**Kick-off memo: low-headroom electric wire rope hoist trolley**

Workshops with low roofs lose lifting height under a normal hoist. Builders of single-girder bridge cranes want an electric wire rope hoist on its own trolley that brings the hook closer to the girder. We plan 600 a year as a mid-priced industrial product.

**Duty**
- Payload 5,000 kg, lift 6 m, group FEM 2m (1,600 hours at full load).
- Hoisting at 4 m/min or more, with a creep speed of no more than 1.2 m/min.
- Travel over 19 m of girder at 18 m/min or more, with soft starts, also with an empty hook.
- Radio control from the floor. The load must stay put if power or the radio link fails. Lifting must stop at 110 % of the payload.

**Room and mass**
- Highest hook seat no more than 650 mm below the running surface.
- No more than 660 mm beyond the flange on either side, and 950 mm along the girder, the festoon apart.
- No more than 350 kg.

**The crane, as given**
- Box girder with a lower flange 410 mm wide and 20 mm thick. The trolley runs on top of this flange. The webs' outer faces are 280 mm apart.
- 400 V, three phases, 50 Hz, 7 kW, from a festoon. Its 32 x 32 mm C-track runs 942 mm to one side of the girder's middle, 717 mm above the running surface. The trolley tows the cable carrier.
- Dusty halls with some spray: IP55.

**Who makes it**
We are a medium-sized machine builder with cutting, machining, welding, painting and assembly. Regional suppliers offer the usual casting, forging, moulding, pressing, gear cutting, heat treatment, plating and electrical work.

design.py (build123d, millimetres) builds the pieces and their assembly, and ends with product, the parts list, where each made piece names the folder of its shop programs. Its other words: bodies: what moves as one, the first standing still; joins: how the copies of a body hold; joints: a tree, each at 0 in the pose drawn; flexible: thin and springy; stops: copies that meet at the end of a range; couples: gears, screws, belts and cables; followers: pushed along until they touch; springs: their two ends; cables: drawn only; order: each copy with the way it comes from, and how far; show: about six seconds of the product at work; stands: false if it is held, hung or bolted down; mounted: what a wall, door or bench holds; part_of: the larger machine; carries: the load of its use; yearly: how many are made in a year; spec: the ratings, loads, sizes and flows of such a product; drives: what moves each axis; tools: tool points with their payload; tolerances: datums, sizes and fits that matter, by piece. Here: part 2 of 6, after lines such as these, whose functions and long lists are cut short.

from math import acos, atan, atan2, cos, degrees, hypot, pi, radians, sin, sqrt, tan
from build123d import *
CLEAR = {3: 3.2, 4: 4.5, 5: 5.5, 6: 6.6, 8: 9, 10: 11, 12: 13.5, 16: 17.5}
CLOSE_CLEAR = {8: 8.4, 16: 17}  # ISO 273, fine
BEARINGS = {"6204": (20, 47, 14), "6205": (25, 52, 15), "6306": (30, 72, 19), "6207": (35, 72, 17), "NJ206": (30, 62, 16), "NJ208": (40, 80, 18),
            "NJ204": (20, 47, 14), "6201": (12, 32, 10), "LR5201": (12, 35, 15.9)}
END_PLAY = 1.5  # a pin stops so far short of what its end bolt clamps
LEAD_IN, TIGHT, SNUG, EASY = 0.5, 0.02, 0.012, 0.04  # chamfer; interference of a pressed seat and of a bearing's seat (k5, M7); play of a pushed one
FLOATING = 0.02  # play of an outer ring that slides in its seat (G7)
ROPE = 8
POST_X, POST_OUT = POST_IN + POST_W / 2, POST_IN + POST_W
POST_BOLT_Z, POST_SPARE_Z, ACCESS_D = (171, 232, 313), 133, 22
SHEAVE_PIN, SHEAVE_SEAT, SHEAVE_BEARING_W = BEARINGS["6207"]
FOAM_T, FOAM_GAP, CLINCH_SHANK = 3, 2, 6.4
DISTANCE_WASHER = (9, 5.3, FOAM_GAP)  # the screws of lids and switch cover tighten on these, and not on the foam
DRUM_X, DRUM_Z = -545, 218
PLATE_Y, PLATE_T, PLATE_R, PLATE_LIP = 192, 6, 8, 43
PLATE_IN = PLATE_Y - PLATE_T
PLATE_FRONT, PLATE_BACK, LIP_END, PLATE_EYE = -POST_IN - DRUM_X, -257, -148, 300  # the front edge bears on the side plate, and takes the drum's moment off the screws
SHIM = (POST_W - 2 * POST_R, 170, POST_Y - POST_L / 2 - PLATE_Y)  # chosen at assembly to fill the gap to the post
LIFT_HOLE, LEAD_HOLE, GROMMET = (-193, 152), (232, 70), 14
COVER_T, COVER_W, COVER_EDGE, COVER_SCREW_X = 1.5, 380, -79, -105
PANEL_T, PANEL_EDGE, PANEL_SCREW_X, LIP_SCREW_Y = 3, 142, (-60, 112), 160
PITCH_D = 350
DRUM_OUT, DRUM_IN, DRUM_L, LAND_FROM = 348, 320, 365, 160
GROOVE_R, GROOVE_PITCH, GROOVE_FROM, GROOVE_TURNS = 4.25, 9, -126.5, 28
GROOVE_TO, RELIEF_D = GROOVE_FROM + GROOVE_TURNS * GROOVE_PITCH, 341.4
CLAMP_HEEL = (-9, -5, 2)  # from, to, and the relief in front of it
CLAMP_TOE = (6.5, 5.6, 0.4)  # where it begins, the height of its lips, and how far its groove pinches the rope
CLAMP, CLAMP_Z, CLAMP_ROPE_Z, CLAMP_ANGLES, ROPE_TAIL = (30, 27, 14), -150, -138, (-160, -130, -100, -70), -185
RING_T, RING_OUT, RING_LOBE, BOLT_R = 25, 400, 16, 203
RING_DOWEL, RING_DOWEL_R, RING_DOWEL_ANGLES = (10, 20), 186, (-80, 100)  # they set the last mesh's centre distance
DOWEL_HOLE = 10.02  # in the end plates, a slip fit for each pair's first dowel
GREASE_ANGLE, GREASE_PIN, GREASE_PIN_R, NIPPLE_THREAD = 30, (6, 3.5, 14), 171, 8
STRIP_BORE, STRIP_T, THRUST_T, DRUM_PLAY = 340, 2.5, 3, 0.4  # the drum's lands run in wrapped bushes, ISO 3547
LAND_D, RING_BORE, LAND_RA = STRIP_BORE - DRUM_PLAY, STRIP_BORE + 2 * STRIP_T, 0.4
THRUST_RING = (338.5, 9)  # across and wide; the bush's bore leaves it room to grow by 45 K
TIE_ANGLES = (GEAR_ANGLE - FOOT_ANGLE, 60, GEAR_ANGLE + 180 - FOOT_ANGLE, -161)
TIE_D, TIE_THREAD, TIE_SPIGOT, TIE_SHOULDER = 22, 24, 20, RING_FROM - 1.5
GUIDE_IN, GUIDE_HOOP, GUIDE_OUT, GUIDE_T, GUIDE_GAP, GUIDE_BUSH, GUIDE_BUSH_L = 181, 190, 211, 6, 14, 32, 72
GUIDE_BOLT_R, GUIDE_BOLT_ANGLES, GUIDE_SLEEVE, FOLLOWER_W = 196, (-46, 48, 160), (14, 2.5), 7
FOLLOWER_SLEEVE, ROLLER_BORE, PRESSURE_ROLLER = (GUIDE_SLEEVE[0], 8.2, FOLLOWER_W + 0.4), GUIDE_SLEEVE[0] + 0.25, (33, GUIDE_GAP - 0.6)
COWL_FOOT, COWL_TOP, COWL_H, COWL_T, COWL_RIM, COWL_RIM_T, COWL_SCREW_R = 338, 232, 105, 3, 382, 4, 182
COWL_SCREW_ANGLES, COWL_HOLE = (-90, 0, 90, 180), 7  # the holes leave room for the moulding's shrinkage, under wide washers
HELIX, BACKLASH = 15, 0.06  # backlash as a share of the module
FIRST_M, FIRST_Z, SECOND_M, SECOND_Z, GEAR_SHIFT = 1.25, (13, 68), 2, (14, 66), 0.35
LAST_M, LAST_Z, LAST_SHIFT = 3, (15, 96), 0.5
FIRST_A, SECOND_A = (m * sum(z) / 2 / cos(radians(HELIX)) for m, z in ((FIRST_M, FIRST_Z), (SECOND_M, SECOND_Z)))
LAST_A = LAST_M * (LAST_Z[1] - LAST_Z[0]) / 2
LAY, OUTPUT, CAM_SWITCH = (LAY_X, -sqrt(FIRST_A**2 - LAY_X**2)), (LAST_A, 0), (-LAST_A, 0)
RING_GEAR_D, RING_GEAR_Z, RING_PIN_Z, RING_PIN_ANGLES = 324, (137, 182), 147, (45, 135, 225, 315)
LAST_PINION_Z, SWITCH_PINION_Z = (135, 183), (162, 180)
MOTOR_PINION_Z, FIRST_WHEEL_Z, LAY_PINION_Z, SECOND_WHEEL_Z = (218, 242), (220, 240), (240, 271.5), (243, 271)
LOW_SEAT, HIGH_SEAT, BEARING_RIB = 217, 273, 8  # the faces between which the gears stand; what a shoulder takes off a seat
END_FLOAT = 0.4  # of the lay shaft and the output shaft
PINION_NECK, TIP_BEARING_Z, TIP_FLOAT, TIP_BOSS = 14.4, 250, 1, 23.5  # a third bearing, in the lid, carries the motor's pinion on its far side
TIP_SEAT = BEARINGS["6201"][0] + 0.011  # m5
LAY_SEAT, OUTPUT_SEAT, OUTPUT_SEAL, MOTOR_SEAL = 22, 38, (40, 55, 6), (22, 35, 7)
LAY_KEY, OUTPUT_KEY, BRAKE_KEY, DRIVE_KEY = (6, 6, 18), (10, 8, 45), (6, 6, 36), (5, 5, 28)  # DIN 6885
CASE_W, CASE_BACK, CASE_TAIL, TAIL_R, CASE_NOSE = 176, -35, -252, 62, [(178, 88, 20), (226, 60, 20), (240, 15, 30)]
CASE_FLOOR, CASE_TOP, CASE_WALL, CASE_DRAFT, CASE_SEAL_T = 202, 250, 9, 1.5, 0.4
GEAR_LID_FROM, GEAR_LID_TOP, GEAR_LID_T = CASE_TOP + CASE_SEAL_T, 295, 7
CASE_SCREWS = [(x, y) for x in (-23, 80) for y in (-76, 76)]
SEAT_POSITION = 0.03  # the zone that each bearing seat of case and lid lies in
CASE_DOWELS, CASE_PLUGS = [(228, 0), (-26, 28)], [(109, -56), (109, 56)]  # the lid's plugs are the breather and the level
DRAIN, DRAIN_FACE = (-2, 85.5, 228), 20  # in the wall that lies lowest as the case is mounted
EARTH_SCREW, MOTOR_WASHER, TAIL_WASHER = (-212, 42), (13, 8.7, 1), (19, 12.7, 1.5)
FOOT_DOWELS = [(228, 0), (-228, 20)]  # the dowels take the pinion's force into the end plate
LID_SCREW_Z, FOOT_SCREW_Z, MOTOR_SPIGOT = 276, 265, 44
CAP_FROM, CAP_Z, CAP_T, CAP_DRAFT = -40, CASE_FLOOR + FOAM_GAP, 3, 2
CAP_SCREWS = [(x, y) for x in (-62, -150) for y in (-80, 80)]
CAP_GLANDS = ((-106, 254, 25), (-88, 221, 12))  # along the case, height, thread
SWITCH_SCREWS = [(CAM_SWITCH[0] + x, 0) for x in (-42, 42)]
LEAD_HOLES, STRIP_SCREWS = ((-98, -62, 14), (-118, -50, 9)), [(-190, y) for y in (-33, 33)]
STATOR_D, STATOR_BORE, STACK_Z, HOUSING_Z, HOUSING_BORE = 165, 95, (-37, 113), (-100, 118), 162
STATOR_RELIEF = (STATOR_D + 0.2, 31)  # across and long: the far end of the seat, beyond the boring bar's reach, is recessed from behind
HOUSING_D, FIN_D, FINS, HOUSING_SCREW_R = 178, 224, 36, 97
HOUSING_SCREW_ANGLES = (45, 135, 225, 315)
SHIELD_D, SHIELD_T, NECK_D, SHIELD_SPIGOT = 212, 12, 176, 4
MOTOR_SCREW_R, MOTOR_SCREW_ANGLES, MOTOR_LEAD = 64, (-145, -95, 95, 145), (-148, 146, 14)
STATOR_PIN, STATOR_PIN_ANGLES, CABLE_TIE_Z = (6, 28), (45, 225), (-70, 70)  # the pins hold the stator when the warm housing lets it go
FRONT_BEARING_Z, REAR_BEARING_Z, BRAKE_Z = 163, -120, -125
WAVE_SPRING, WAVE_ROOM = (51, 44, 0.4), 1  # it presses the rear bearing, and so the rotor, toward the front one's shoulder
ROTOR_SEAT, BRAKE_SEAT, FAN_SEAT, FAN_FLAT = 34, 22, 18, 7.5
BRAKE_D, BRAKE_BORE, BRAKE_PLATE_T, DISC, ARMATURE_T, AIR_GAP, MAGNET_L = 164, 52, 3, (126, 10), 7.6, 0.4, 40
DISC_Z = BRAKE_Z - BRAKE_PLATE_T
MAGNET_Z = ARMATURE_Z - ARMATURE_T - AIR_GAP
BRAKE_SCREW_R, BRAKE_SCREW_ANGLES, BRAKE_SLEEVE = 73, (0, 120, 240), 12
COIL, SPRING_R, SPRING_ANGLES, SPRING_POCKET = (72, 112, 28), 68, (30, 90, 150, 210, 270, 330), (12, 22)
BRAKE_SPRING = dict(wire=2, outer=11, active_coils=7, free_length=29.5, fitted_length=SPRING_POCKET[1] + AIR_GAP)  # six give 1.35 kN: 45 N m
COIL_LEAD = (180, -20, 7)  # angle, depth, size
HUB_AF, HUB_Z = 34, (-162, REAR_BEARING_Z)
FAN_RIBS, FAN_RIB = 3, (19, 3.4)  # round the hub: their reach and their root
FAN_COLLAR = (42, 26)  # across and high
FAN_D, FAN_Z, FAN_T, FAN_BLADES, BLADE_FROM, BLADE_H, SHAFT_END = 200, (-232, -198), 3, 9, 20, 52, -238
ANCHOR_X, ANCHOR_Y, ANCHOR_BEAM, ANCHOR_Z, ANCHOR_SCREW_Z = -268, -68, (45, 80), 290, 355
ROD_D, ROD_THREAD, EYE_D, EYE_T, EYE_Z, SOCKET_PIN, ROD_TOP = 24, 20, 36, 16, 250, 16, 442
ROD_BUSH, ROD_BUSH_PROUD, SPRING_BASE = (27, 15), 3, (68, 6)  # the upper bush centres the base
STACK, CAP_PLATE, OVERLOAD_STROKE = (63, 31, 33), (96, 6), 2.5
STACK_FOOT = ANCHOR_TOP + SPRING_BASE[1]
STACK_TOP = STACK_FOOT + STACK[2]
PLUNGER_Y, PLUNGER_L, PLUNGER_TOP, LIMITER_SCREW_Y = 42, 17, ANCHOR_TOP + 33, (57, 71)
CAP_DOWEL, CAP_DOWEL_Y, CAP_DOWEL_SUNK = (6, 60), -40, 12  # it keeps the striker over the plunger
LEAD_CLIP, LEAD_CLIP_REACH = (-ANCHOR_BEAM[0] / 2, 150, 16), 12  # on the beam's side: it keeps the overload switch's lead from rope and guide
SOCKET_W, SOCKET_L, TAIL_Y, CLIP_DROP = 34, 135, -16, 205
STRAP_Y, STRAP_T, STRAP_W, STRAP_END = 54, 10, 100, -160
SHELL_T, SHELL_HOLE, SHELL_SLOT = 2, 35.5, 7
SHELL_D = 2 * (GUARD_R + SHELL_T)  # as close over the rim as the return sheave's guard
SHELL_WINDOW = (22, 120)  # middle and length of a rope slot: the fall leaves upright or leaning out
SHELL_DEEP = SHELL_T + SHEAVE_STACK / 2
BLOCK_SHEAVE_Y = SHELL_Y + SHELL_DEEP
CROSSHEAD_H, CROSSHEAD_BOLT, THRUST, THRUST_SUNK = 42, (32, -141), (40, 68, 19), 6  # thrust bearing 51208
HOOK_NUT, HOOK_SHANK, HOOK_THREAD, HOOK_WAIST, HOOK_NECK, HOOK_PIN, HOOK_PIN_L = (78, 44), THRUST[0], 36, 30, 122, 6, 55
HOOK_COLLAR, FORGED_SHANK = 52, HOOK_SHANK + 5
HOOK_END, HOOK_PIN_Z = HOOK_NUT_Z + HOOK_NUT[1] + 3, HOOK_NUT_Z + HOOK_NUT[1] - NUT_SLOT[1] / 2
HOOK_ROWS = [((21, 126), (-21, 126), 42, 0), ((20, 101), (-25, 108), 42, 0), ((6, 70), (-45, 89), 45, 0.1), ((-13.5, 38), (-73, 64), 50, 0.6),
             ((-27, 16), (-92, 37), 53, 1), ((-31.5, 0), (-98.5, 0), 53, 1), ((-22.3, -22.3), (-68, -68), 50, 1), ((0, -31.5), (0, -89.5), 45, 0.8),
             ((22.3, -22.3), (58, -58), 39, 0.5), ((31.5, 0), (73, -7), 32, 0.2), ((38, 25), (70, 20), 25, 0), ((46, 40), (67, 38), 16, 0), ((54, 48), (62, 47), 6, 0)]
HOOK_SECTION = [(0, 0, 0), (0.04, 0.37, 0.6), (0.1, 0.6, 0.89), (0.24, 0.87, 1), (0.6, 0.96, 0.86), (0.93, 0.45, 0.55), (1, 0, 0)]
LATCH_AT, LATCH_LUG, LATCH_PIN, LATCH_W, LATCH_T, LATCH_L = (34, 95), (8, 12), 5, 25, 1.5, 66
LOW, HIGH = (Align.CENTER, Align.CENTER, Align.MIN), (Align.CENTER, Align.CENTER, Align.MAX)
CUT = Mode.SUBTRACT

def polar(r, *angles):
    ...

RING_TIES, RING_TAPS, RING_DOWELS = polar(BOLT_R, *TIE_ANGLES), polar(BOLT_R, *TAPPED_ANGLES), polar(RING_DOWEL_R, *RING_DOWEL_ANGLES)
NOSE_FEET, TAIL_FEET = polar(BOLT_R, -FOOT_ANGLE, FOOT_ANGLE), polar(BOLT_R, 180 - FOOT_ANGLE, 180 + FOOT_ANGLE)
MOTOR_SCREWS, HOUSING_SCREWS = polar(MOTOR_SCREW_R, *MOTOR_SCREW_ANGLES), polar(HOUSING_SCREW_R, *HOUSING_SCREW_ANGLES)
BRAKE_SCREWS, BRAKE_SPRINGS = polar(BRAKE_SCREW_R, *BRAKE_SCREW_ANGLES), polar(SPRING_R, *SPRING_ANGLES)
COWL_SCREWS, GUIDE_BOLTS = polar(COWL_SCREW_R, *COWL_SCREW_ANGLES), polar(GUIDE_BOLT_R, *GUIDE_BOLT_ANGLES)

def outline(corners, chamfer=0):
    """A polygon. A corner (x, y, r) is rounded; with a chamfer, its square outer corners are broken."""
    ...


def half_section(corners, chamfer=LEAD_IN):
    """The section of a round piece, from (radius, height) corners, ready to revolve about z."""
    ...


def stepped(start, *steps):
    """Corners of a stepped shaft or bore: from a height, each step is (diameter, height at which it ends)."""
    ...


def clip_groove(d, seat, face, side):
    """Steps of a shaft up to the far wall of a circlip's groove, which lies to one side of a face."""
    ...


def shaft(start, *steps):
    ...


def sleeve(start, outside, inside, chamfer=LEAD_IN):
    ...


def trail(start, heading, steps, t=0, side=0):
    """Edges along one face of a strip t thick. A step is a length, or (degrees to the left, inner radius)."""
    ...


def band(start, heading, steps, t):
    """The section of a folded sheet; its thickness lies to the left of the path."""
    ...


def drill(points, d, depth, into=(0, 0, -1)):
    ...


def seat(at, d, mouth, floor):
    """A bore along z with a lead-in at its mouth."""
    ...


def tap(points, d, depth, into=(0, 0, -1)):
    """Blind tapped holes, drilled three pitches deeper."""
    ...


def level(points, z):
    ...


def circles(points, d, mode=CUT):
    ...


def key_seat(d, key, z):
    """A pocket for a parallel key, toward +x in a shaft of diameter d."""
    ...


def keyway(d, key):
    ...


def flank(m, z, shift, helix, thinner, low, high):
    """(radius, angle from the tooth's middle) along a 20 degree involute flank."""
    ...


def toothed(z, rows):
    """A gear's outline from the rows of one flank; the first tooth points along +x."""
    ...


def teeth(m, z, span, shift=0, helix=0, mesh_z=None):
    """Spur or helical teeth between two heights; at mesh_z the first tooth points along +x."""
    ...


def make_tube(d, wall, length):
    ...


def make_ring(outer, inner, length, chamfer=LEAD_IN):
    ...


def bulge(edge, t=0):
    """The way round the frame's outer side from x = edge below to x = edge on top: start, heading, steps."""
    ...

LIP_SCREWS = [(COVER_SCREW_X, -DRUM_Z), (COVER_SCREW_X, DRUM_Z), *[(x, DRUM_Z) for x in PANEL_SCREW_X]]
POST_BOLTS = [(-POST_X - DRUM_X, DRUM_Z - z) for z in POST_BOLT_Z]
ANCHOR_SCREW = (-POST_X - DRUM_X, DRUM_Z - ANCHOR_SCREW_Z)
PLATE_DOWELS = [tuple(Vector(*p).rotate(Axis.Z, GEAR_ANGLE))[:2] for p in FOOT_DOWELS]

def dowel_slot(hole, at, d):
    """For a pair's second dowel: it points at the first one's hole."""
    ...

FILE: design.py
def end_plate(inward, *dowel_pairs, tie_hole=CLEAR[12]):
    """The outer face is z = 0; the lips along top and bottom point inward."""
    bend, relief = PLATE_R + PLATE_T, LIP_END - PLATE_T
    edge = DRUM_Z - bend
    with BuildPart() as plate:
        with BuildSketch():
            round_end = trail(*bulge(relief))
            notch = [(relief, -DRUM_Z), (relief, 4 - edge), (LIP_END, 4 - edge), (LIP_END, -edge), (PLATE_FRONT, -edge)]
            corners = notch + [(x, -y) for x, y in notch[::-1]]
            add(Face(Wire(round_end + [Edge.make_line(a, b) for a, b in zip(corners, corners[1:])])))
            circles([(0, 0)], PLATE_EYE)
            circles(RING_TIES, tie_hole)
            circles([*RING_TAPS, *POST_BOLTS, ANCHOR_SCREW], CLEAR[12])
            circles([(LIFT_HOLE[0], k * LIFT_HOLE[1]) for k in (-1, 1)], 20)
            circles(*((COWL_SCREWS, 5) if inward > 0 else ([LEAD_HOLE], GROMMET)))
            for hole, slot in dowel_pairs:
                circles([hole], DOWEL_HOLE)
                add(dowel_slot(hole, slot, RING_DOWEL[0]), mode=CUT)
        extrude(amount=inward * PLATE_T)
        for s in (-1, 1):
            with BuildSketch(Plane((LIP_END, 0, 0), x_dir=(0, s, 0), z_dir=(s * inward, 0, 0))):
                add(band((edge, 0), 0, [(90, PLATE_R), PLATE_LIP - bend], PLATE_T))
            extrude(amount=PLATE_FRONT - LIP_END, dir=(1, 0, 0))
        for x, y in LIP_SCREWS:
            drill([(x, y, inward * (PLATE_Y - LIP_SCREW_Y))], 6, PLATE_T, (0, -y, 0))
    return plate.part


def make_fan_end_plate():
    return end_plate(1, RING_DOWELS)


def make_gear_end_plate():
    return end_plate(-1, RING_DOWELS, PLATE_DOWELS)


SHIM_Z = (POST_BOLT_Z[0] + POST_BOLT_Z[-1]) / 2


def make_shim():
    with BuildPart() as shim:
        with BuildSketch():
            RectangleRounded(*SHIM[:2], 3)
            circles([(0, SHIM_Z - z) for z in POST_BOLT_Z], CLEAR[12])
        extrude(amount=SHIM[2])
    return shim.part


def make_drum_cover():
    with BuildPart() as cover:
        with BuildSketch():
            add(band(*bulge(COVER_EDGE, COVER_T), COVER_T))
        extrude(amount=COVER_W / 2, both=True)
        drill([(COVER_SCREW_X, -2 * DRUM_Z, k * LIP_SCREW_Y) for k in (-1, 1)], CLEAR[6] + 0.4, 4 * DRUM_Z, (0, 1, 0))
    return cover.part


def make_lower_panel():
    with BuildPart() as panel:
        with BuildSketch():
            with Locations(((COVER_EDGE + 0.5 + PANEL_EDGE) / 2, 0)):
                RectangleRounded(PANEL_EDGE - COVER_EDGE - 0.5, COVER_W, 3)
            circles([(x, k * LIP_SCREW_Y) for x in PANEL_SCREW_X for k in (-1, 1)], CLEAR[6] + 0.4)
        extrude(amount=PANEL_T)
    return panel.part


def ring_blank(bore):
    with BuildPart() as ring:
        with BuildSketch():
            Circle(RING_OUT / 2)
            circles(RING_TIES + RING_TAPS, 2 * RING_LOBE, Mode.ADD)
            fillet(vertices().filter_by(lambda v: abs(hypot(v.X, v.Y) - RING_OUT / 2) < 1e-3 and abs(v.Y) > 1e-3), 10)
            circles([(0, 0)], bore)
        extrude(amount=RING_T)
    return ring.part


def make_bearing_ring():
    """Grease goes from the nipple through a hollow pin to the drum's land."""
    with BuildPart() as ring:
        add(ring_blank(RING_BORE))
        seat((0, 0), RING_BORE, RING_T, 0)
        drill(level(RING_TIES, RING_T), TIE_SPIGOT, RING_T)
        drill(level(RING_TAPS, RING_T), 12, RING_T)
        drill(level(RING_DOWELS, RING_T), RING_DOWEL[0], RING_T)
        for at, way in radial(RING_OUT, RING_T / 2, GREASE_ANGLE):
            drill([at], GREASE_PIN[0], (RING_OUT - RING_BORE) / 2 + 1, way)
            tap([at], 8, NIPPLE_THREAD, way)
    return ring.part


def make_thrust_ring():
    return make_tube(*THRUST_RING, THRUST_T)


def make_tie():
    """Its spigots pass through the rings, which place it; its length alone sets the end plates apart."""
    spigot = TIE_SPIGOT - 2 * EASY
    with BuildPart() as tie:
        revolve(shaft(-PLATE_IN, (spigot, -TIE_SHOULDER), (TIE_D, TIE_SHOULDER), (spigot, PLATE_IN)), Axis.Z)
        for s in (-1, 1):
            tap([(0, 0, s * PLATE_IN)], 12, TIE_THREAD, (0, 0, -s))
    return tie.part


# ---- Drum and rope guide
def drum_outside():
    end, half = DRUM_L / 2, GROOVE_PITCH / 2
    return [(LAND_D, -LAND_FROM), (DRUM_OUT, GROOVE_FROM - half), (RELIEF_D, GROOVE_FROM + half), (DRUM_OUT, GROOVE_TO - half), (RELIEF_D, GROOVE_TO + half),
            (DRUM_OUT, LAND_FROM), (LAND_D, end)]


def radial(d, z, *angles):
    """(point, way in) of holes that run toward the axis."""
    return [((*polar(d / 2, a)[0], z), (*polar(-1, a)[0], 0)) for a in angles]


def make_drum(grooved=True):
    centre = (PITCH_D - ROPE) / 2 + GROOVE_R
    with BuildPart() as drum:
        revolve(half_section([(r, z, 0) if abs(z) < LAND_FROM else (r, z) for r, z in stepped(-DRUM_L / 2, *drum_outside())]
                             + [*stepped(-DRUM_L / 2, (DRUM_IN, RING_GEAR_Z[0]), (RING_GEAR_D, DRUM_L / 2))[:0:-1], (DRUM_IN / 2, -DRUM_L / 2, 0)]), Axis.Z)
        if grooved:
            for at, way in radial(DRUM_OUT, CLAMP_Z, *CLAMP_ANGLES):
                drill([at], 8, 16, way)
            for at, way in radial(DRUM_OUT, RING_PIN_Z, *RING_PIN_ANGLES):
                drill([at], 10, 14, way)
            with BuildSketch(Plane.XZ, mode=Mode.PRIVATE) as groove:
                with Locations((centre, GROOVE_FROM)):
                    Circle(GROOVE_R)
            turn = Solid.sweep(groove.sketch.face(), Edge.make_helix(GROOVE_PITCH, GROOVE_PITCH, centre, (0, 0, GROOVE_FROM)), is_frenet=True)
            add([Pos(0, 0, k * GROOVE_PITCH) * turn for k in range(GROOVE_TURNS)], mode=CUT)
    return drum.part


def ring_gear_flank():
    """A gap of the internal gear, from its teeth's tips to their roots."""
    r = LAST_M * (LAST_Z[1] / 2 + LAST_SHIFT)
    return flank(LAST_M, LAST_Z[1], LAST_SHIFT, 0, -2 * BACKLASH * LAST_M, r - 0.9 * LAST_M, r + 1.25 * LAST_M)


def make_ring_gear():
    """Its teeth are hardened, and run in grease. It is set into the heated drum, and turned until the pins go in, before the drum shrinks on it."""
    with BuildPart() as gear:
        revolve(shaft(RING_GEAR_Z[0], (RING_GEAR_D + 4 * TIGHT, RING_GEAR_Z[1])), Axis.Z)
        extrude(Pos(0, 0, RING_GEAR_Z[0]) * toothed(LAST_Z[1], ring_gear_flank()), RING_GEAR_Z[1] - RING_GEAR_Z[0], dir=(0, 0, 1), mode=CUT)
        for at, way in radial(RING_GEAR_D + 1, RING_PIN_Z, *RING_PIN_ANGLES):
            drill([at], 10, 9, way)
    return gear.part


def make_rope_clamp():
    """A lever: its heel stands on the drum behind the screw, and its toe presses the rope with 6 kN. The toe's groove shuts the rope in and keeps the clamp from turning."""
    (back, heel, relief), (step, lip, pinch), front = CLAMP_HEEL, CLAMP_TOE, CLAMP[1] + CLAMP_HEEL[0]
    with BuildPart() as clamp:
        with BuildSketch(Plane.YZ):
            add(outline([(back, 0), (heel, 0), (heel, relief), (step, relief), (step, lip), (front, lip), (front, CLAMP[2]), (back, CLAMP[2])]))
            circles([(CLAMP_ROPE_Z - CLAMP_Z, ROPE / 2 - pinch)], ROPE)
        extrude(amount=CLAMP[0] / 2, both=True)
        drill([(0, 0, CLAMP[2])], CLEAR[8], CLAMP[2])
        drill([(0, 0, CLAMP[2])], 14, 6)
    return clamp.part


def make_guide_cheek():
    """Two of these stand either side of the running rope. They close round the drum 2 mm over the last turns, which can't rise out of the groove."""
    with BuildPart() as cheek:
        with BuildSketch():
            add(band(polar(GUIDE_OUT, TIE_ANGLES[0])[0], TIE_ANGLES[0] + 90, [(TIE_ANGLES[1] - TIE_ANGLES[0], GUIDE_IN)], GUIDE_OUT - GUIDE_IN))
            circles(RING_TIES[:2], GUIDE_BUSH + 15, Mode.ADD)
            Circle(GUIDE_HOOP)
            circles(GUIDE_BOLTS[2:], 22, Mode.ADD)
            Circle(GUIDE_IN, mode=CUT)
            circles(RING_TIES[:2], GUIDE_BUSH + 0.2)
            circles(GUIDE_BOLTS, CLOSE_CLEAR[8])
        extrude(amount=GUIDE_T)
    return cheek.part


def make_guide_bush():
    """Its collar parts the cheeks; it is long, so that the guide doesn't cock on the tie."""
    half = GUIDE_GAP / 2
    end = GUIDE_BUSH_L - half - GUIDE_T
    with BuildPart() as bush:
        revolve(sleeve(-half - GUIDE_T, [(GUIDE_BUSH, -half), (GUIDE_BUSH + 6, half), (GUIDE_BUSH, end)], [(TIE_D + 0.25, end)]), Axis.Z)
    return bush.part


def make_guide_sleeve():
    return make_tube(*GUIDE_SLEEVE, GUIDE_GAP)


def make_guide_follower():
    """Rolls in the empty groove, and carries the guide along the drum."""
    r, bore, half = GUIDE_BOLT_R - (PITCH_D - ROPE) / 2 - 0.3, ROLLER_BORE / 2, FOLLOWER_W / 2
    with BuildPart() as follower:
        revolve(half_section([(bore, -half, 0), (r, -half, half - 0.1), (r, half, half - 0.1), (bore, half)]), Axis.Z)
    return follower.part

def make_follower_sleeve():
    """Takes the screw's force, and leaves the follower free to turn."""
    return make_ring(*FOLLOWER_SLEEVE)


def make_pressure_roller():
    """Turns on a guide sleeve between the cheeks, and holds the running turn down in its groove."""
    return make_ring(PRESSURE_ROLLER[0], ROLLER_BORE, PRESSURE_ROLLER[1])


def cowl_body(wall=0):
    with BuildPart() as body:
        revolve(half_section([(0, 0), (COWL_FOOT / 2 - wall * 1.1, 0), (COWL_TOP / 2 - wall * 0.6, COWL_H - wall, 16 - wall), (0, COWL_H - wall)], 0), Axis.Z)
    return body.part


def make_cowl():
    """The fan draws its air through the slots, and drives it along the motor's ribs through the drum."""
    with BuildPart() as cowl:
        Cylinder(COWL_RIM / 2, COWL_RIM_T, align=LOW)
        add(cowl_body())
        add(cowl_body(COWL_T), mode=CUT)
        drill(level(COWL_SCREWS, COWL_RIM_T), COWL_HOLE, COWL_RIM_T)
        with BuildSketch(Plane.XY.offset(COWL_H)):
            for r in range(34, 100, 12):
                add(band((r + 3.5, 0), 90, [(180, r - 3.5)], 7))
                add(band((-r - 3.5, 0), 270, [(180, r - 3.5)], 7))
            for spoke in (0, 60, 120):
                Rectangle(COWL_TOP, 8, rotation=spoke, mode=CUT)
        extrude(amount=-COWL_T, mode=CUT)
    return cowl.part


# ---- Gearbox
def case_outline(back, inset=0):
    """The gear case seen along the drum, from x = back to its nose."""
    half = [(back, CASE_W / 2, TAIL_R if back == CASE_TAIL else 12 if inset < CASE_WALL else 16), *CASE_NOSE]
    face = outline(half + [(x, -y, r) for x, y, r in half[::-1]])
    return Face(face.outer_wire().offset_2d(-inset)) if inset else face


def bearing_pad(big, small):
    """One boss round the bearings of the output shaft and the lay shaft."""
    way = degrees(atan2(LAY[1], LAY[0] - LAST_A))
    spread = degrees(acos((big - small) / SECOND_A))
    a, b, c = (Vector(*OUTPUT) + Vector(*p) for p in polar(big, way + spread, way + 180, way - spread))
    d, e, f = (Vector(*LAY) + Vector(*p) for p in polar(small, way - spread, way, way + spread))
    return Face(Wire([Edge.make_three_point_arc(a, b, c), Edge.make_line(c, d), Edge.make_three_point_arc(d, e, f), Edge.make_line(f, a)]))


def case_bosses(screw):
    return [*[(p, screw) for p in CASE_SCREWS], *[(p, screw + 4) for p in NOSE_FEET], *[(p, 9) for p in CASE_DOWELS]]


def drafted(face, start, end, grow=0):
    """A prism from height start to end that narrows by the draft; grow carries it on behind the start."""
    with BuildPart() as prism:
        with BuildSketch(Plane.XY.offset(start + (-grow if end > start else grow))):
            add(face)
            if grow:
                offset(amount=grow * tan(radians(CASE_DRAFT)))
        extrude(amount=(abs(end - start) + grow) * (1 if end > start else -1), taper=CASE_DRAFT)
    return prism.part


def cone(at, r, start, end):
    """A drafted boss or pocket that has radius r at its narrow end."""
    with BuildPart() as boss:
        with Locations(Plane((*at, start), z_dir=(0, 0, end - start))):
            Cone(r + abs(end - start) * tan(radians(CASE_DRAFT)), r, abs(end - start), align=LOW)
    return boss.part


def case_casting(stock=0):
    top = CASE_TOP + stock
    with BuildPart() as case:
        add(drafted(case_outline(CASE_TAIL), PLATE_Y, CASE_FLOOR - 1, stock))
        add(drafted(case_outline(CASE_BACK), PLATE_Y, top))
        add(drafted(cap_outline(0.5), CASE_FLOOR - 2, CASE_FLOOR + stock))
        add(drafted(case_outline(CASE_BACK, CASE_WALL), CASE_TOP, CASE_FLOOR + 1, stock), mode=CUT)
        add([cone(at, r - stock * tan(radians(CASE_DRAFT)), CASE_FLOOR, top) & drafted(case_outline(CASE_BACK, 3), PLATE_Y, top) for at, r in case_bosses(10)])
        add(drafted(bearing_pad(50, 32), CASE_FLOOR, LOW_SEAT))
        add([cone(OUTPUT, 36, LOW_SEAT, CASE_FLOOR + 1), cone(LAY, 18, LOW_SEAT, CASE_FLOOR + 4)], mode=CUT)
    return case.part


def make_gear_case():
    """Bridges the end plate's eye. The motor hangs under it, and the cam switch stands on its tail."""
    with BuildPart() as case:
        add(case_casting())
        for bore in case_bores():
            seat(*bore)
        at, d, _, floor = case_bores()[1]
        drill([(*at, floor)], d - BEARING_RIB, 1)
        drill(level(NOSE_FEET + TAIL_FEET, CASE_TOP), CLEAR[12], CASE_TOP - PLATE_Y)
        drill(level(MOTOR_SCREWS, CASE_FLOOR + 2), CLEAR[8], 20)
        drill(level(MOTOR_SCREWS[1:3], CASE_FLOOR + 2), 14, 2)
        tap(level(CASE_SCREWS, CASE_TOP), 8, 18)
        drill(level(CASE_DOWELS, CASE_TOP), 6, 9)
        drill(level(FOOT_DOWELS, PLATE_Y), 10, 11, (0, 0, 1))
        drill(level([*CAP_SCREWS, *SWITCH_SCREWS, *STRIP_SCREWS, EARTH_SCREW], CASE_FLOOR), 5, 20)
        drill([(*CAM_SWITCH, CASE_FLOOR)], 25, 20)
        for x, y, d in LEAD_HOLES:
            drill([(x, y, CASE_FLOOR)], d, 20)
        drill([DRAIN], DRAIN_FACE, CASE_WALL, (0, 1, 0))
        drill([DRAIN], 12, CASE_WALL, (0, -1, 0))
    return case.part


def case_bores():
    """(place, diameter, mouth, floor) of the seats for the two bearings, the motor and the seal."""
    (_, out_d, out_w), (_, lay_d, lay_w) = BEARINGS["NJ208"], BEARINGS["6204"]
    return [(OUTPUT, out_d - SNUG, LOW_SEAT, LOW_SEAT - out_w), (LAY, lay_d + FLOATING, LOW_SEAT, LOW_SEAT - lay_w),
            ((0, 0), MOTOR_SPIGOT, PLATE_Y, LOW_SEAT + 1), (OUTPUT, OUTPUT_SEAL[1], PLATE_Y, CASE_FLOOR + 2)]


def lid_bores():
    """(place, diameter, mouth, floor) of each bearing's seat. The two small bearings slide in theirs; the large one's rings part, and the lid takes the outer one."""
    (_, out_d, out_w), (_, lay_d, lay_w), (_, end_d, end_w) = BEARINGS["NJ206"], BEARINGS["NJ204"], BEARINGS["6201"]
    return [(OUTPUT, out_d - SNUG, HIGH_SEAT, HIGH_SEAT + out_w + END_FLOAT), (LAY, lay_d + FLOATING, HIGH_SEAT, HIGH_SEAT + lay_w + END_FLOAT),
            ((0, 0), end_d + FLOATING, GEAR_LID_FROM, TIP_BEARING_Z + end_w + TIP_FLOAT)]


def seats_in_line(underside, dowel_z, seats):
    """The drawing of the case or the lid: its bearing seats are placed from the dowel holes, and cut in one set-up with them."""
    far, near = CASE_DOWELS
    return {"datums": [[CASE_SCREWS[0][0] + 6, CASE_SCREWS[0][1], underside], [*near, dowel_z], [*far, dowel_z]],
            "features": [{"at": [*at, (mouth + floor) / 2], "d": d, "position": SEAT_POSITION} for at, d, mouth, floor in seats]}


def gear_lid_casting(stock=0):
    roof, start = GEAR_LID_TOP - GEAR_LID_T, GEAR_LID_FROM - stock
    with BuildPart() as lid:
        add(drafted(case_outline(CASE_BACK, 1.5), GEAR_LID_FROM, GEAR_LID_TOP, stock))
        fillet(lid.faces().sort_by(Axis.Z)[-1].edges(), 6)
        add(drafted(case_outline(CASE_BACK, CASE_WALL), GEAR_LID_FROM, roof, stock), mode=CUT)
        add([cone(at, r - stock * tan(radians(CASE_DRAFT)), roof + 1, start) & drafted(case_outline(CASE_BACK, 5), start, roof + 1) for at, r in case_bosses(13)])
        add(drafted(bearing_pad(41, 32), roof + 1, HIGH_SEAT))
        with BuildSketch(mode=Mode.PRIVATE) as boss:
            with Locations((CASE_BACK / 2, 0)):
                SlotCenterToCenter(-CASE_BACK, 2 * TIP_BOSS)
        add(drafted(boss.sketch.face(), roof + 1, start) & drafted(case_outline(CASE_BACK, 5), start, roof + 1))
        add([cone(OUTPUT, 26, HIGH_SEAT, roof - 1), cone(LAY, 18, HIGH_SEAT, roof - 2), cone((0, 0), 12, start, roof - 2)], mode=CUT)
    return lid.part


def lid_scallops():
    """(screw, way out, width, floor) of the recesses that the lid's screw heads lie in."""
    return [*[(p, (90 if p[0] > 0 else 135) * (1 if p[1] > 0 else -1), 16, LID_SCREW_Z) for p in CASE_SCREWS], *[(p, 60 if p[1] > 0 else -60, 22, FOOT_SCREW_Z) for p in NOSE_FEET]]


def make_gear_lid():
    with BuildPart() as lid:
        add(gear_lid_casting())
        for at, d, mouth, floor in lid_bores():
            seat(at, d, mouth, floor)
        for at, d, _, floor in lid_bores()[:2]:
            drill([(*at, floor)], d - BEARING_RIB, 1, (0, 0, 1))
        for at, way, width, floor in lid_scallops():
            with BuildSketch(Plane.XY.offset(floor)):
                with Locations(Vector(*at) + Vector(*polar(12, way)[0])):
                    SlotCenterToCenter(24, width, rotation=way)
            extrude(amount=GEAR_LID_TOP - floor, mode=CUT)
        drill(level(CASE_SCREWS, GEAR_LID_TOP), CLEAR[8], 50)
        drill(level(NOSE_FEET, GEAR_LID_TOP), CLEAR[12], 50)
        slot, hole = CASE_DOWELS
        drill([(*hole, GEAR_LID_FROM)], 6, 9, (0, 0, 1))
        with BuildSketch(Plane.XY.offset(GEAR_LID_FROM)):
            add(dowel_slot(hole, slot, 6))
        extrude(amount=9, mode=CUT)
        drill(level(CASE_PLUGS, GEAR_LID_TOP), 12, GEAR_LID_T)
    return lid.part


def make_case_seal():
    """Gasket paper, which is stiff in shear: the screws clamp the lid on it, and friction takes the bearings' load off the dowels."""
    with BuildPart() as seal:
        with BuildSketch():
            add(case_outline(CASE_BACK, 1.5))
            add(case_outline(CASE_BACK, CASE_WALL), mode=CUT)
            for at, r in case_bosses(10):
                circles([at], 2 * r, Mode.ADD)
            add(case_outline(CASE_BACK, 1.5), mode=Mode.INTERSECT)
            circles(CASE_SCREWS, CLEAR[8])
            circles(NOSE_FEET, CLEAR[12])
            circles(CASE_DOWELS, 6.5)
        extrude(amount=CASE_SEAL_T)
    return seal.part


FIRST_MESH, SECOND_MESH = sum(FIRST_WHEEL_Z) / 2, sum(SECOND_WHEEL_Z) / 2
OUTPUT_KEY_Z, LAY_KEY_Z, BRAKE_KEY_Z = (LOW_SEAT + HIGH_SEAT) / 2, (LOW_SEAT + FIRST_WHEEL_Z[1]) / 2, sum(HUB_Z) / 2


def output_shaft_section(pinion_d):
    return shaft(LAST_PINION_Z[0], (pinion_d, LAST_PINION_Z[1]), (BEARINGS["NJ208"][0] + TIGHT, LOW_SEAT - 0.2),
                 (OUTPUT_SEAT + TIGHT, HIGH_SEAT - 0.2), (BEARINGS["NJ206"][0] + SNUG, HIGH_SEAT + BEARINGS["NJ206"][2]))


def make_output_shaft():
    with BuildPart() as piece:
        revolve(output_shaft_section(OUTPUT_SEAL[0] + 0.25), Axis.Z)
        add(teeth(LAST_M, LAST_Z[0], LAST_PINION_Z, LAST_SHIFT))
        key_seat(OUTPUT_SEAT, OUTPUT_KEY, OUTPUT_KEY_Z)
    return piece.part


def second_wheel_section(rim_d):
    return sleeve(LOW_SEAT, [(52, LOW_SEAT + 1.5), (62, SECOND_WHEEL_Z[0]), (rim_d, SECOND_WHEEL_Z[1]), (48, HIGH_SEAT)], [(OUTPUT_SEAT, HIGH_SEAT)])


def make_second_wheel():
    with BuildPart() as wheel:
        add(teeth(SECOND_M, SECOND_Z[1], SECOND_WHEEL_Z, -GEAR_SHIFT, -HELIX, SECOND_MESH))
        drill([(0, 0, HIGH_SEAT)], 66, HIGH_SEAT)
        revolve(second_wheel_section(76), Axis.Z)
        keyway(OUTPUT_SEAT, OUTPUT_KEY)
    return wheel.part


def lay_shaft_section(pinion_d):
    d, _, w = BEARINGS["6204"]
    return shaft(LOW_SEAT - w, (d + SNUG, LOW_SEAT + 0.2), (LAY_SEAT + TIGHT, LAY_PINION_Z[0]), (pinion_d, LAY_PINION_Z[1]), (24.5, HIGH_SEAT), (d + SNUG, HIGH_SEAT + w))


def make_lay_shaft():
    with BuildPart() as piece:
        revolve(lay_shaft_section(25), Axis.Z)
        add(teeth(SECOND_M, SECOND_Z[0], LAY_PINION_Z, GEAR_SHIFT, HELIX, SECOND_MESH))
        key_seat(LAY_SEAT, LAY_KEY, LAY_KEY_Z)
    return piece.part


def first_wheel_section(rim_d):
    return sleeve(LOW_SEAT, [(30, FIRST_WHEEL_Z[0]), (rim_d, FIRST_WHEEL_Z[1])], [(LAY_SEAT, FIRST_WHEEL_Z[1])])


def make_first_wheel():
    with BuildPart() as wheel:
        add(teeth(FIRST_M, FIRST_Z[1], FIRST_WHEEL_Z, -GEAR_SHIFT, HELIX, FIRST_MESH))
        drill([(0, 0, HIGH_SEAT)], 36, HIGH_SEAT)
        revolve(first_wheel_section(44), Axis.Z)
        keyway(LAY_SEAT, LAY_KEY)
    return wheel.part


SWITCH_SHAFT, SWITCH_HUB = 12, (24, 10)
SWITCH_PIN_Z = SWITCH_PINION_Z[1] + SWITCH_HUB[1] / 2


def make_switch_pinion():
    with BuildPart() as pinion:
        add(teeth(LAST_M, LAST_Z[0], SWITCH_PINION_Z, LAST_SHIFT))
        with Locations((0, 0, SWITCH_PINION_Z[1])):
            Cylinder(SWITCH_HUB[0] / 2, SWITCH_HUB[1], align=LOW)
        seat((0, 0), SWITCH_SHAFT, SWITCH_PINION_Z[1] + SWITCH_HUB[1], SWITCH_PINION_Z[0])
        drill([(0, SWITCH_HUB[0], SWITCH_PIN_Z)], 4, 2 * SWITCH_HUB[0], (0, -1, 0))
    return pinion.part


def cap_outline(inset=0):
    x0, x1, y = CASE_TAIL + inset, CAP_FROM - inset, CASE_W / 2 - inset
    return outline([(x0, -y, TAIL_R - inset), (x1, -y, 16 - inset), (x1, y, 16 - inset), (x0, y, TAIL_R - inset)])


CAP_H = GEAR_LID_TOP - CAP_Z


def cap_body(wall=0):
    """The switch cover's hood: a round end, and a flute down to each screw."""
    high = CAP_H - wall
    side = high * tan(radians(CAP_DRAFT))
    with BuildPart() as body:
        with BuildSketch():
            add(cap_outline(1 + wall))
        extrude(amount=high, taper=CAP_DRAFT)
        fillet(body.faces().sort_by(Axis.Z)[-1].edges(), 10 - wall)
        with Locations(*[(x, s * 1.04) for x, s in CAP_SCREWS]):
            Cone(10 + wall, 10 + wall + side, high, align=LOW, mode=CUT)
    return body.part


def cap_gland(x, z):
    """The place of a gland on the switch cover's lower side; its z points out."""
    return Pos(x, CASE_W / 2 - 1 - (z - CAP_Z) * tan(radians(CAP_DRAFT)), z - CAP_Z) * Rot(CAP_DRAFT - 90, 0, 0)


def make_switch_cover(glands=CAP_GLANDS):
    with BuildPart() as cover:
        with BuildSketch():
            add(cap_outline(0.5))
        extrude(amount=CAP_T)
        add(cap_body())
        add(cap_body(CAP_T), mode=CUT)
        drill(level(CAP_SCREWS, CAP_T), CLEAR[5], CAP_T)
        for x, z, d in glands:
            with Locations(cap_gland(x, z)):
                Cylinder(d / 2, 4 * CAP_T, mode=CUT)
    return cover.part


def make_cover_seal():  # closed-cell foam
    with BuildPart() as seal:
        with BuildSketch():
            add(cap_outline(0.5))
            add(cap_outline(5.5), mode=CUT)
            circles([(x, y * 1.04) for x, y in CAP_SCREWS], 28, Mode.ADD)
            add(cap_outline(0.5), mode=Mode.INTERSECT)
            circles(CAP_SCREWS, DISTANCE_WASHER[0] + 0.4)
        extrude(amount=FOAM_T)
    return seal.part


# ---- Hoist motor and brake
def housing_corners():
    """The ribbed section: a rib every ten degrees, and four lugs in place of ribs for the shields' screws."""
    root, tip, corners = HOUSING_D / 2, FIN_D / 2, []
    for k in range(FINS):
        angle = 5 + 360 * k / FINS
        lug = angle in HOUSING_SCREW_ANGLES
        rib = [(root, -8), (SHIELD_D / 2 - 2, -8), (SHIELD_D / 2, -5)] if lug else [(root, -2.2), (tip, -1.2)]
        corners += [tuple(Vector(*p).rotate(Axis.Z, angle))[:2] for p in rib + [(x, -y) for x, y in rib[::-1]]]
    return corners


STATOR_PINS = radial(SHIELD_D, sum(STACK_Z) / 2, *STATOR_PIN_ANGLES)


def make_motor_housing():
    with BuildPart() as housing:
        with BuildSketch(Plane.XY.offset(HOUSING_Z[0])):
            Polygon(*housing_corners(), align=None)
            Circle(HOUSING_BORE / 2, mode=CUT)
        extrude(amount=HOUSING_Z[1] - HOUSING_Z[0])
        for end, floor, s in ((HOUSING_Z[1], STACK_Z[0], 1), (HOUSING_Z[0], HOUSING_Z[0] + SHIELD_SPIGOT + 1, -1)):
            seat((0, 0), STATOR_D, end, floor)
            tap(level(HOUSING_SCREWS, end), 8, 21, (0, 0, -s))
        drill([(0, 0, STACK_Z[0])], *STATOR_RELIEF, (0, 0, 1))
        for at, way in STATOR_PINS:
            drill([at], *STATOR_PIN, way)
    return housing.part


SPIGOT_TOP, O_RING_Z = PLATE_Y + 9, (PLATE_Y + 3, PLATE_Y + 5.65)


def drive_shield_section():
    _, d, w = BEARINGS["6205"]
    foot = HOUSING_Z[1]
    outside = [(STATOR_D - EASY, foot), (SHIELD_D, foot + SHIELD_T), (NECK_D, PLATE_Y), (MOTOR_SPIGOT - EASY, O_RING_Z[0]), (MOTOR_SPIGOT - 3.2, O_RING_Z[1]), (MOTOR_SPIGOT - EASY, SPIGOT_TOP)]
    inside = [(STATOR_D - 9, FRONT_BEARING_Z - 1), (d + FLOATING, FRONT_BEARING_Z + w), (d - BEARING_RIB, FRONT_BEARING_Z + w + 1), (30, SPIGOT_TOP - MOTOR_SEAL[2]), (MOTOR_SEAL[1], SPIGOT_TOP)]
    return sleeve(foot - SHIELD_SPIGOT, outside, inside)


def make_drive_shield():
    with BuildPart() as shield:
        revolve(drive_shield_section(), Axis.Z)
        drill(level(HOUSING_SCREWS, HOUSING_Z[1] + SHIELD_T), CLEAR[8], SHIELD_T)
        tap(level(MOTOR_SCREWS, PLATE_Y), 8, 18)
        for at, way in radial(NECK_D, MOTOR_LEAD[1], MOTOR_LEAD[0]):
            drill([at], MOTOR_LEAD[2], 14, way)
    return shield.part


def brake_shield_section():
    _, d, w = BEARINGS["6205"]
    foot, top = HOUSING_Z[0], HOUSING_Z[0] + SHIELD_SPIGOT
    return sleeve(BRAKE_Z, [(BRAKE_D, foot - SHIELD_T), (SHIELD_D, foot), (STATOR_D - EASY, top)],
                  [(d - BEARING_RIB - 1, REAR_BEARING_Z - WAVE_ROOM), (d + FLOATING, REAR_BEARING_Z + w + 1), (120, top)])


def make_brake_shield():
    with BuildPart() as shield:
        revolve(brake_shield_section(), Axis.Z)
        drill(level(HOUSING_SCREWS, HOUSING_Z[0]), CLEAR[8], SHIELD_T)
        tap(level(BRAKE_SCREWS, BRAKE_Z), 6, 16, (0, 0, 1))
    return shield.part


def motor_shaft_section(pinion_d):
    d, _, w = BEARINGS["6205"]
    return shaft(SHAFT_END, *clip_groove(FAN_SEAT, FAN_SEAT - EASY, FAN_Z[0], -1), (FAN_SEAT - EASY, FAN_Z[1]), *clip_groove(BRAKE_SEAT, BRAKE_SEAT - EASY, HUB_Z[0], -1),
                 (BRAKE_SEAT - EASY, REAR_BEARING_Z + 0.2), (d + SNUG, REAR_BEARING_Z + w), (31, STACK_Z[0]), (ROTOR_SEAT + 2 * TIGHT, STACK_Z[1]), (39, STACK_Z[1] + 6), (31, FRONT_BEARING_Z),
                 (d + SNUG, FRONT_BEARING_Z + w), (MOTOR_SEAL[0], SPIGOT_TOP + 3), (PINION_NECK, MOTOR_PINION_Z[0]), (pinion_d, MOTOR_PINION_Z[1]), (PINION_NECK, TIP_BEARING_Z),
                 (TIP_SEAT, TIP_BEARING_Z + BEARINGS["6201"][2]))


def make_motor_shaft():
    with BuildPart() as piece:
        revolve(motor_shaft_section(14), Axis.Z)
        add(teeth(FIRST_M, FIRST_Z[0], MOTOR_PINION_Z, GEAR_SHIFT, -HELIX, FIRST_MESH))
        key_seat(BRAKE_SEAT, BRAKE_KEY, BRAKE_KEY_Z)
        with Locations((FAN_FLAT, 0, SHAFT_END)):
            Box(FAN_SEAT, FAN_SEAT, FAN_Z[1] - 2 - SHAFT_END, align=(Align.MIN, Align.CENTER, Align.MIN), mode=CUT)
    return piece.part


def make_brake_hub():
    """Its flats are milled: the disc slides on them with 0.15 of play."""
    with BuildPart() as hub:
        with BuildSketch(Plane.XY.offset(HUB_Z[0])):
            RegularPolygon(HUB_AF / 2, 6, major_radius=False)
        extrude(amount=HUB_Z[1] - HUB_Z[0] - 4)
        with Locations((0, 0, HUB_Z[1])):
            Cylinder(16, 4, align=HIGH)
        seat((0, 0), BRAKE_SEAT, HUB_Z[1], HUB_Z[0])
        keyway(BRAKE_SEAT, BRAKE_KEY)
    return hub.part


def make_friction_plate():
    with BuildPart() as plate:
        with BuildSketch():
            Circle(BRAKE_D / 2)
            circles([(0, 0)], BRAKE_BORE)
            circles(BRAKE_SCREWS, CLEAR[6])
        extrude(amount=BRAKE_PLATE_T)
    return plate.part


def make_armature(t=ARMATURE_T):
    """Slides on the three sleeves, which take the braking torque."""
    with BuildPart() as armature:
        with BuildSketch():
            Circle(BRAKE_D / 2)
            circles([(0, 0)], BRAKE_BORE)
            with PolarLocations(BRAKE_SCREW_R + 10, len(BRAKE_SCREW_ANGLES)):
                SlotCenterToCenter(20, BRAKE_SLEEVE + 0.3, mode=CUT)
        extrude(amount=t)
    return armature.part


def make_brake_sleeve():
    return make_ring(BRAKE_SLEEVE, 6.5, DISC_Z - MAGNET_Z)


def make_brake_magnet():
    """Its pole face is z = 0."""
    with BuildPart() as magnet:
        revolve(sleeve(-MAGNET_L, [(BRAKE_D, 0)], [(BRAKE_BORE, 0)]), Axis.Z)
        with BuildSketch():
            Circle(COIL[1] / 2)
            Circle(COIL[0] / 2, mode=CUT)
        extrude(amount=-COIL[2], mode=CUT)
        drill(level(BRAKE_SPRINGS, 0), *SPRING_POCKET)
        drill(level(BRAKE_SCREWS, 0), CLEAR[6], MAGNET_L)
        for at, way in radial(BRAKE_D, COIL_LEAD[1], COIL_LEAD[0]):
            drill([at], COIL_LEAD[2], 30, way)
    return magnet.part


def make_brake_spring():
    return make_tube(BRAKE_SPRING["outer"], BRAKE_SPRING["wire"], BRAKE_SPRING["fitted_length"])


FAN_H = FAN_Z[1] - FAN_Z[0]


def make_fan():
    """A radial fan, for both directions: its blades face the cowl's grille, its hub the motor. A flat in its bore drives it.
    A collar ties the blades' inner ends, so that their spin doesn't dish the disc. One of the hub's ribs takes the gate, clear of the shaft's shoulder."""
    with BuildPart() as fan:
        Cylinder(FAN_D / 2, FAN_T, align=LOW)
        Cone(FAN_SEAT / 2 + 3.4, FAN_SEAT / 2 + 2.8, FAN_H, align=LOW)
        for k in range(FAN_RIBS):
            with BuildSketch(Plane.XY.rotated((0, 0, 360 * k / FAN_RIBS))):
                Rectangle(*FAN_RIB, align=(Align.MIN, Align.CENTER))
            extrude(amount=FAN_H, taper=0.6)
        for k in range(FAN_BLADES):
            with BuildSketch(Plane.XY.rotated((0, 0, 360 * k / FAN_BLADES))):
                with Locations((BLADE_FROM, 0)):
                    Rectangle(FAN_D / 2 - BLADE_FROM - 2, 3, align=(Align.MIN, Align.CENTER))
            extrude(amount=-BLADE_H, taper=0.6)
        with BuildSketch():
            Circle(FAN_COLLAR[0] / 2)
            Circle(FAN_COLLAR[0] / 2 - FAN_T, mode=CUT)
        extrude(amount=-FAN_COLLAR[1], taper=0.6)
        with BuildSketch(Plane.XY.offset(FAN_H)):
            Circle(FAN_SEAT / 2 + 0.4)
            with Locations((FAN_FLAT + 0.4, 0)):
                Rectangle(FAN_SEAT, FAN_SEAT, align=(Align.MIN, Align.CENTER), mode=CUT)
        extrude(amount=-FAN_H, taper=0.6, mode=CUT)
        drill([(0, 0, FAN_H)], FAN_SEAT + 0.8, 2.5)
    return fan.part


# ---- Rope anchor
BEAM_SCREWS = [(-POST_X - ANCHOR_X, z - ANCHOR_Z) for z in (POST_BOLT_Z[-1], ANCHOR_SCREW_Z)]


def make_anchor_beam():
    """Deep, so that two bushes far apart guide the rod against the fall's sideways pull. The frame's top screws go into its ends."""
    with BuildPart() as beam:
        Box(ANCHOR_BEAM[0], 2 * PLATE_IN, ANCHOR_BEAM[1], align=LOW)
        drill([(0, ANCHOR_Y, ANCHOR_BEAM[1])], ROD_BUSH[0], ANCHOR_BEAM[1])
        drill([(0, ANCHOR_Y + CAP_DOWEL_Y, ANCHOR_BEAM[1])], CAP_DOWEL[0], CAP_DOWEL_SUNK)
        tap([(0, ANCHOR_Y + y, ANCHOR_BEAM[1]) for y in LIMITER_SCREW_Y], 4, 10)
        tap([LEAD_CLIP], 5, 11, (1, 0, 0))
        for s in (-1, 1):
            tap([(x, s * PLATE_IN, z) for x, z in BEAM_SCREWS], 12, TIE_THREAD, (0, -s, 0))
    return beam.part


ROD_THREAD_Z = STACK_TOP - 2
EYE_FLAT_Z = EYE_Z + 26


def anchor_rod_section():
    return shaft(EYE_Z - 17, (EYE_D, ANCHOR_Z), (ROD_D - EASY, STACK_FOOT - 1), (ROD_THREAD, ROD_THREAD_Z - 4), (16.4, ROD_THREAD_Z), (ROD_THREAD, ROD_TOP))


def make_anchor_rod():
    with BuildPart() as rod:
        revolve(anchor_rod_section(), Axis.Z)
        with Locations(*[(0, k * (EYE_T + EYE_D) / 2, EYE_FLAT_Z) for k in (-1, 1)]):
            Box(2 * EYE_D, EYE_D, 60, align=HIGH, mode=CUT)
        drill([(0, EYE_D, EYE_Z)], SOCKET_PIN, 2 * EYE_D, (0, -1, 0))
    return rod.part


def make_spring_cap():
    """Its sleeve guides the disc springs and stops on their base; its rim carries the striker of the overload switch."""
    with BuildPart() as cap:
        revolve(sleeve(OVERLOAD_STROKE - STACK[2], [(STACK[1] - 0.5, 0), CAP_PLATE], [(ROD_THREAD + 0.5, CAP_PLATE[1])]), Axis.Z)
        drill([(0, PLUNGER_Y, CAP_PLATE[1])], 6, CAP_PLATE[1])
        drill([(0, CAP_DOWEL_Y, CAP_PLATE[1])], CAP_DOWEL[0] + 0.5, CAP_PLATE[1])
    return cap.part

def make_spring_base():
    """Carries the lowest disc spring all round its rim."""
    return make_ring(SPRING_BASE[0], ROD_BUSH[0] + 0.2, SPRING_BASE[1])


def make_socket_pin():
    with BuildPart() as pin:
        revolve(shaft(-4, (24, 0), *clip_groove(SOCKET_PIN, SOCKET_PIN - 2 * EASY, SOCKET_W + 0.2, 1), (SOCKET_PIN - 2 * EASY, SOCKET_W + 5)), Axis.Z)
    return pin.part


# ---- Hook block
def make_strap():
    half = STRAP_W / 2
    with BuildPart() as strap:
        with BuildSketch():
            add(outline([(-half, STRAP_END, 6), (half, STRAP_END, 6), (half, half, half), (-half, half, half)]))
            circles([(0, 0)], SHEAVE_PIN + 0.3)
            circles([(k * CROSSHEAD_BOLT[0], CROSSHEAD_BOLT[1]) for k in (-1, 1)], CLOSE_CLEAR[16])
        extrude(amount=STRAP_T)
    return strap.part


BLOCK_AXLE_END = BLOCK_SHEAVE_Y + SHELL_DEEP - END_PLAY


def make_block_axle():
    with BuildPart() as axle:
        revolve(shaft(-BLOCK_AXLE_END, (SHEAVE_PIN, -STRAP_Y), (44, STRAP_Y), (SHEAVE_PIN, BLOCK_AXLE_END)), Axis.Z)
        for s in (-1, 1):
            tap([(0, 0, s * BLOCK_AXLE_END)], 12, TIE_THREAD, (0, 0, -s))
    return axle.part


def make_crosshead():
    with BuildPart() as block:
        Box(STRAP_W, 2 * STRAP_Y, CROSSHEAD_H, align=LOW)
        drill([(0, 0, CROSSHEAD_H)], HOOK_SHANK + 0.4, CROSSHEAD_H)
        seat((0, 0), THRUST[1], CROSSHEAD_H, CROSSHEAD_H - THRUST_SUNK)
        for s in (-1, 1):
            tap([(k * CROSSHEAD_BOLT[0], s * STRAP_Y, CROSSHEAD_BOLT[1] - STRAP_END) for k in (-1, 1)], 16, 24, (0, -s, 0))
    return block.part


def shell_steps():
    """The outside of a sheave shell, from its hole to its rim."""
    slope, edge = 5, 6
    flat = 50 - SHELL_HOLE / 2
    run = SHELL_D / 2 - 50 - (20 + SHELL_T) * sin(radians(slope)) - (edge + SHELL_T) * (1 - sin(radians(slope)))
    rise = (20 + SHELL_T) * (1 - cos(radians(slope))) + run * tan(radians(slope)) + (edge + SHELL_T) * cos(radians(slope))
    return [flat, (slope, 20), run / cos(radians(slope)), (90 - slope, edge), SHELL_DEEP - rise]


def make_sheave_shell():
    """Two of these shut round each sheave, and leave a slot for each fall."""
    with BuildPart() as shell:
        revolve(Plane.XZ * band((SHELL_HOLE / 2, 0), 0, shell_steps(), SHELL_T), Axis.Z)
        with BuildSketch(Plane.XY.offset(SHELL_DEEP)):
            for s in (-1, 1):
                with Locations((s * SHELL_D / 2, SHELL_WINDOW[0])):
                    Rectangle(SHELL_D * 0.4, SHELL_WINDOW[1])
        extrude(amount=-SHELL_SLOT, mode=CUT)
    return shell.part


def hook_section(inner, outer, thick, share):
    """Oval at neck and tip. Round the seat it is a trapezoid, thickest near the inner face, where the bend pulls hardest. The parting has the forging's draft."""
    a, b = Vector(inner[0], 0, inner[1]), Vector(outer[0], 0, outer[1])
    along, halves = (b - a).normalized(), []
    for s in (-1, 1):
        points = [a + (b - a) * f + Vector(0, s * (oval + share * (full - oval)) * thick / 2, 0) for f, oval, full in HOOK_SECTION]
        halves.append(Edge.make_spline(points, [along * 0.14 + Vector(0, s, 0), along * 0.14 - Vector(0, s, 0)]))
    return Wire(halves)


def hook_forging():
    (r, wide), collar, stem = LATCH_LUG, HOOK_COLLAR / 2, FORGED_SHANK / 2
    with BuildPart() as hook:
        add(Solid.make_loft([hook_section(*row) for row in HOOK_ROWS]))
        revolve(half_section([(0, HOOK_NECK - 12), (collar - 8, HOOK_NECK - 12), (collar, HOOK_NECK - 6), (collar, HOOK_NECK + 6), (stem, HOOK_NECK + 12), (stem, HOOK_END + 4), (0, HOOK_END + 4)], 0), Axis.Z)
        with BuildSketch(Plane.YZ):
            add(outline([(-collar, HOOK_END), (0, HOOK_END + 3), (collar, HOOK_END), (0, HOOK_END + 40)]))
        extrude(amount=collar, both=True, mode=CUT)
        with BuildSketch(Plane.XZ):
            with Locations((LATCH_AT[0] - 10, LATCH_AT[1])):
                SlotCenterToCenter(20, 2 * r)
        extrude(amount=wide / 2, both=True, taper=7)
    return hook.part
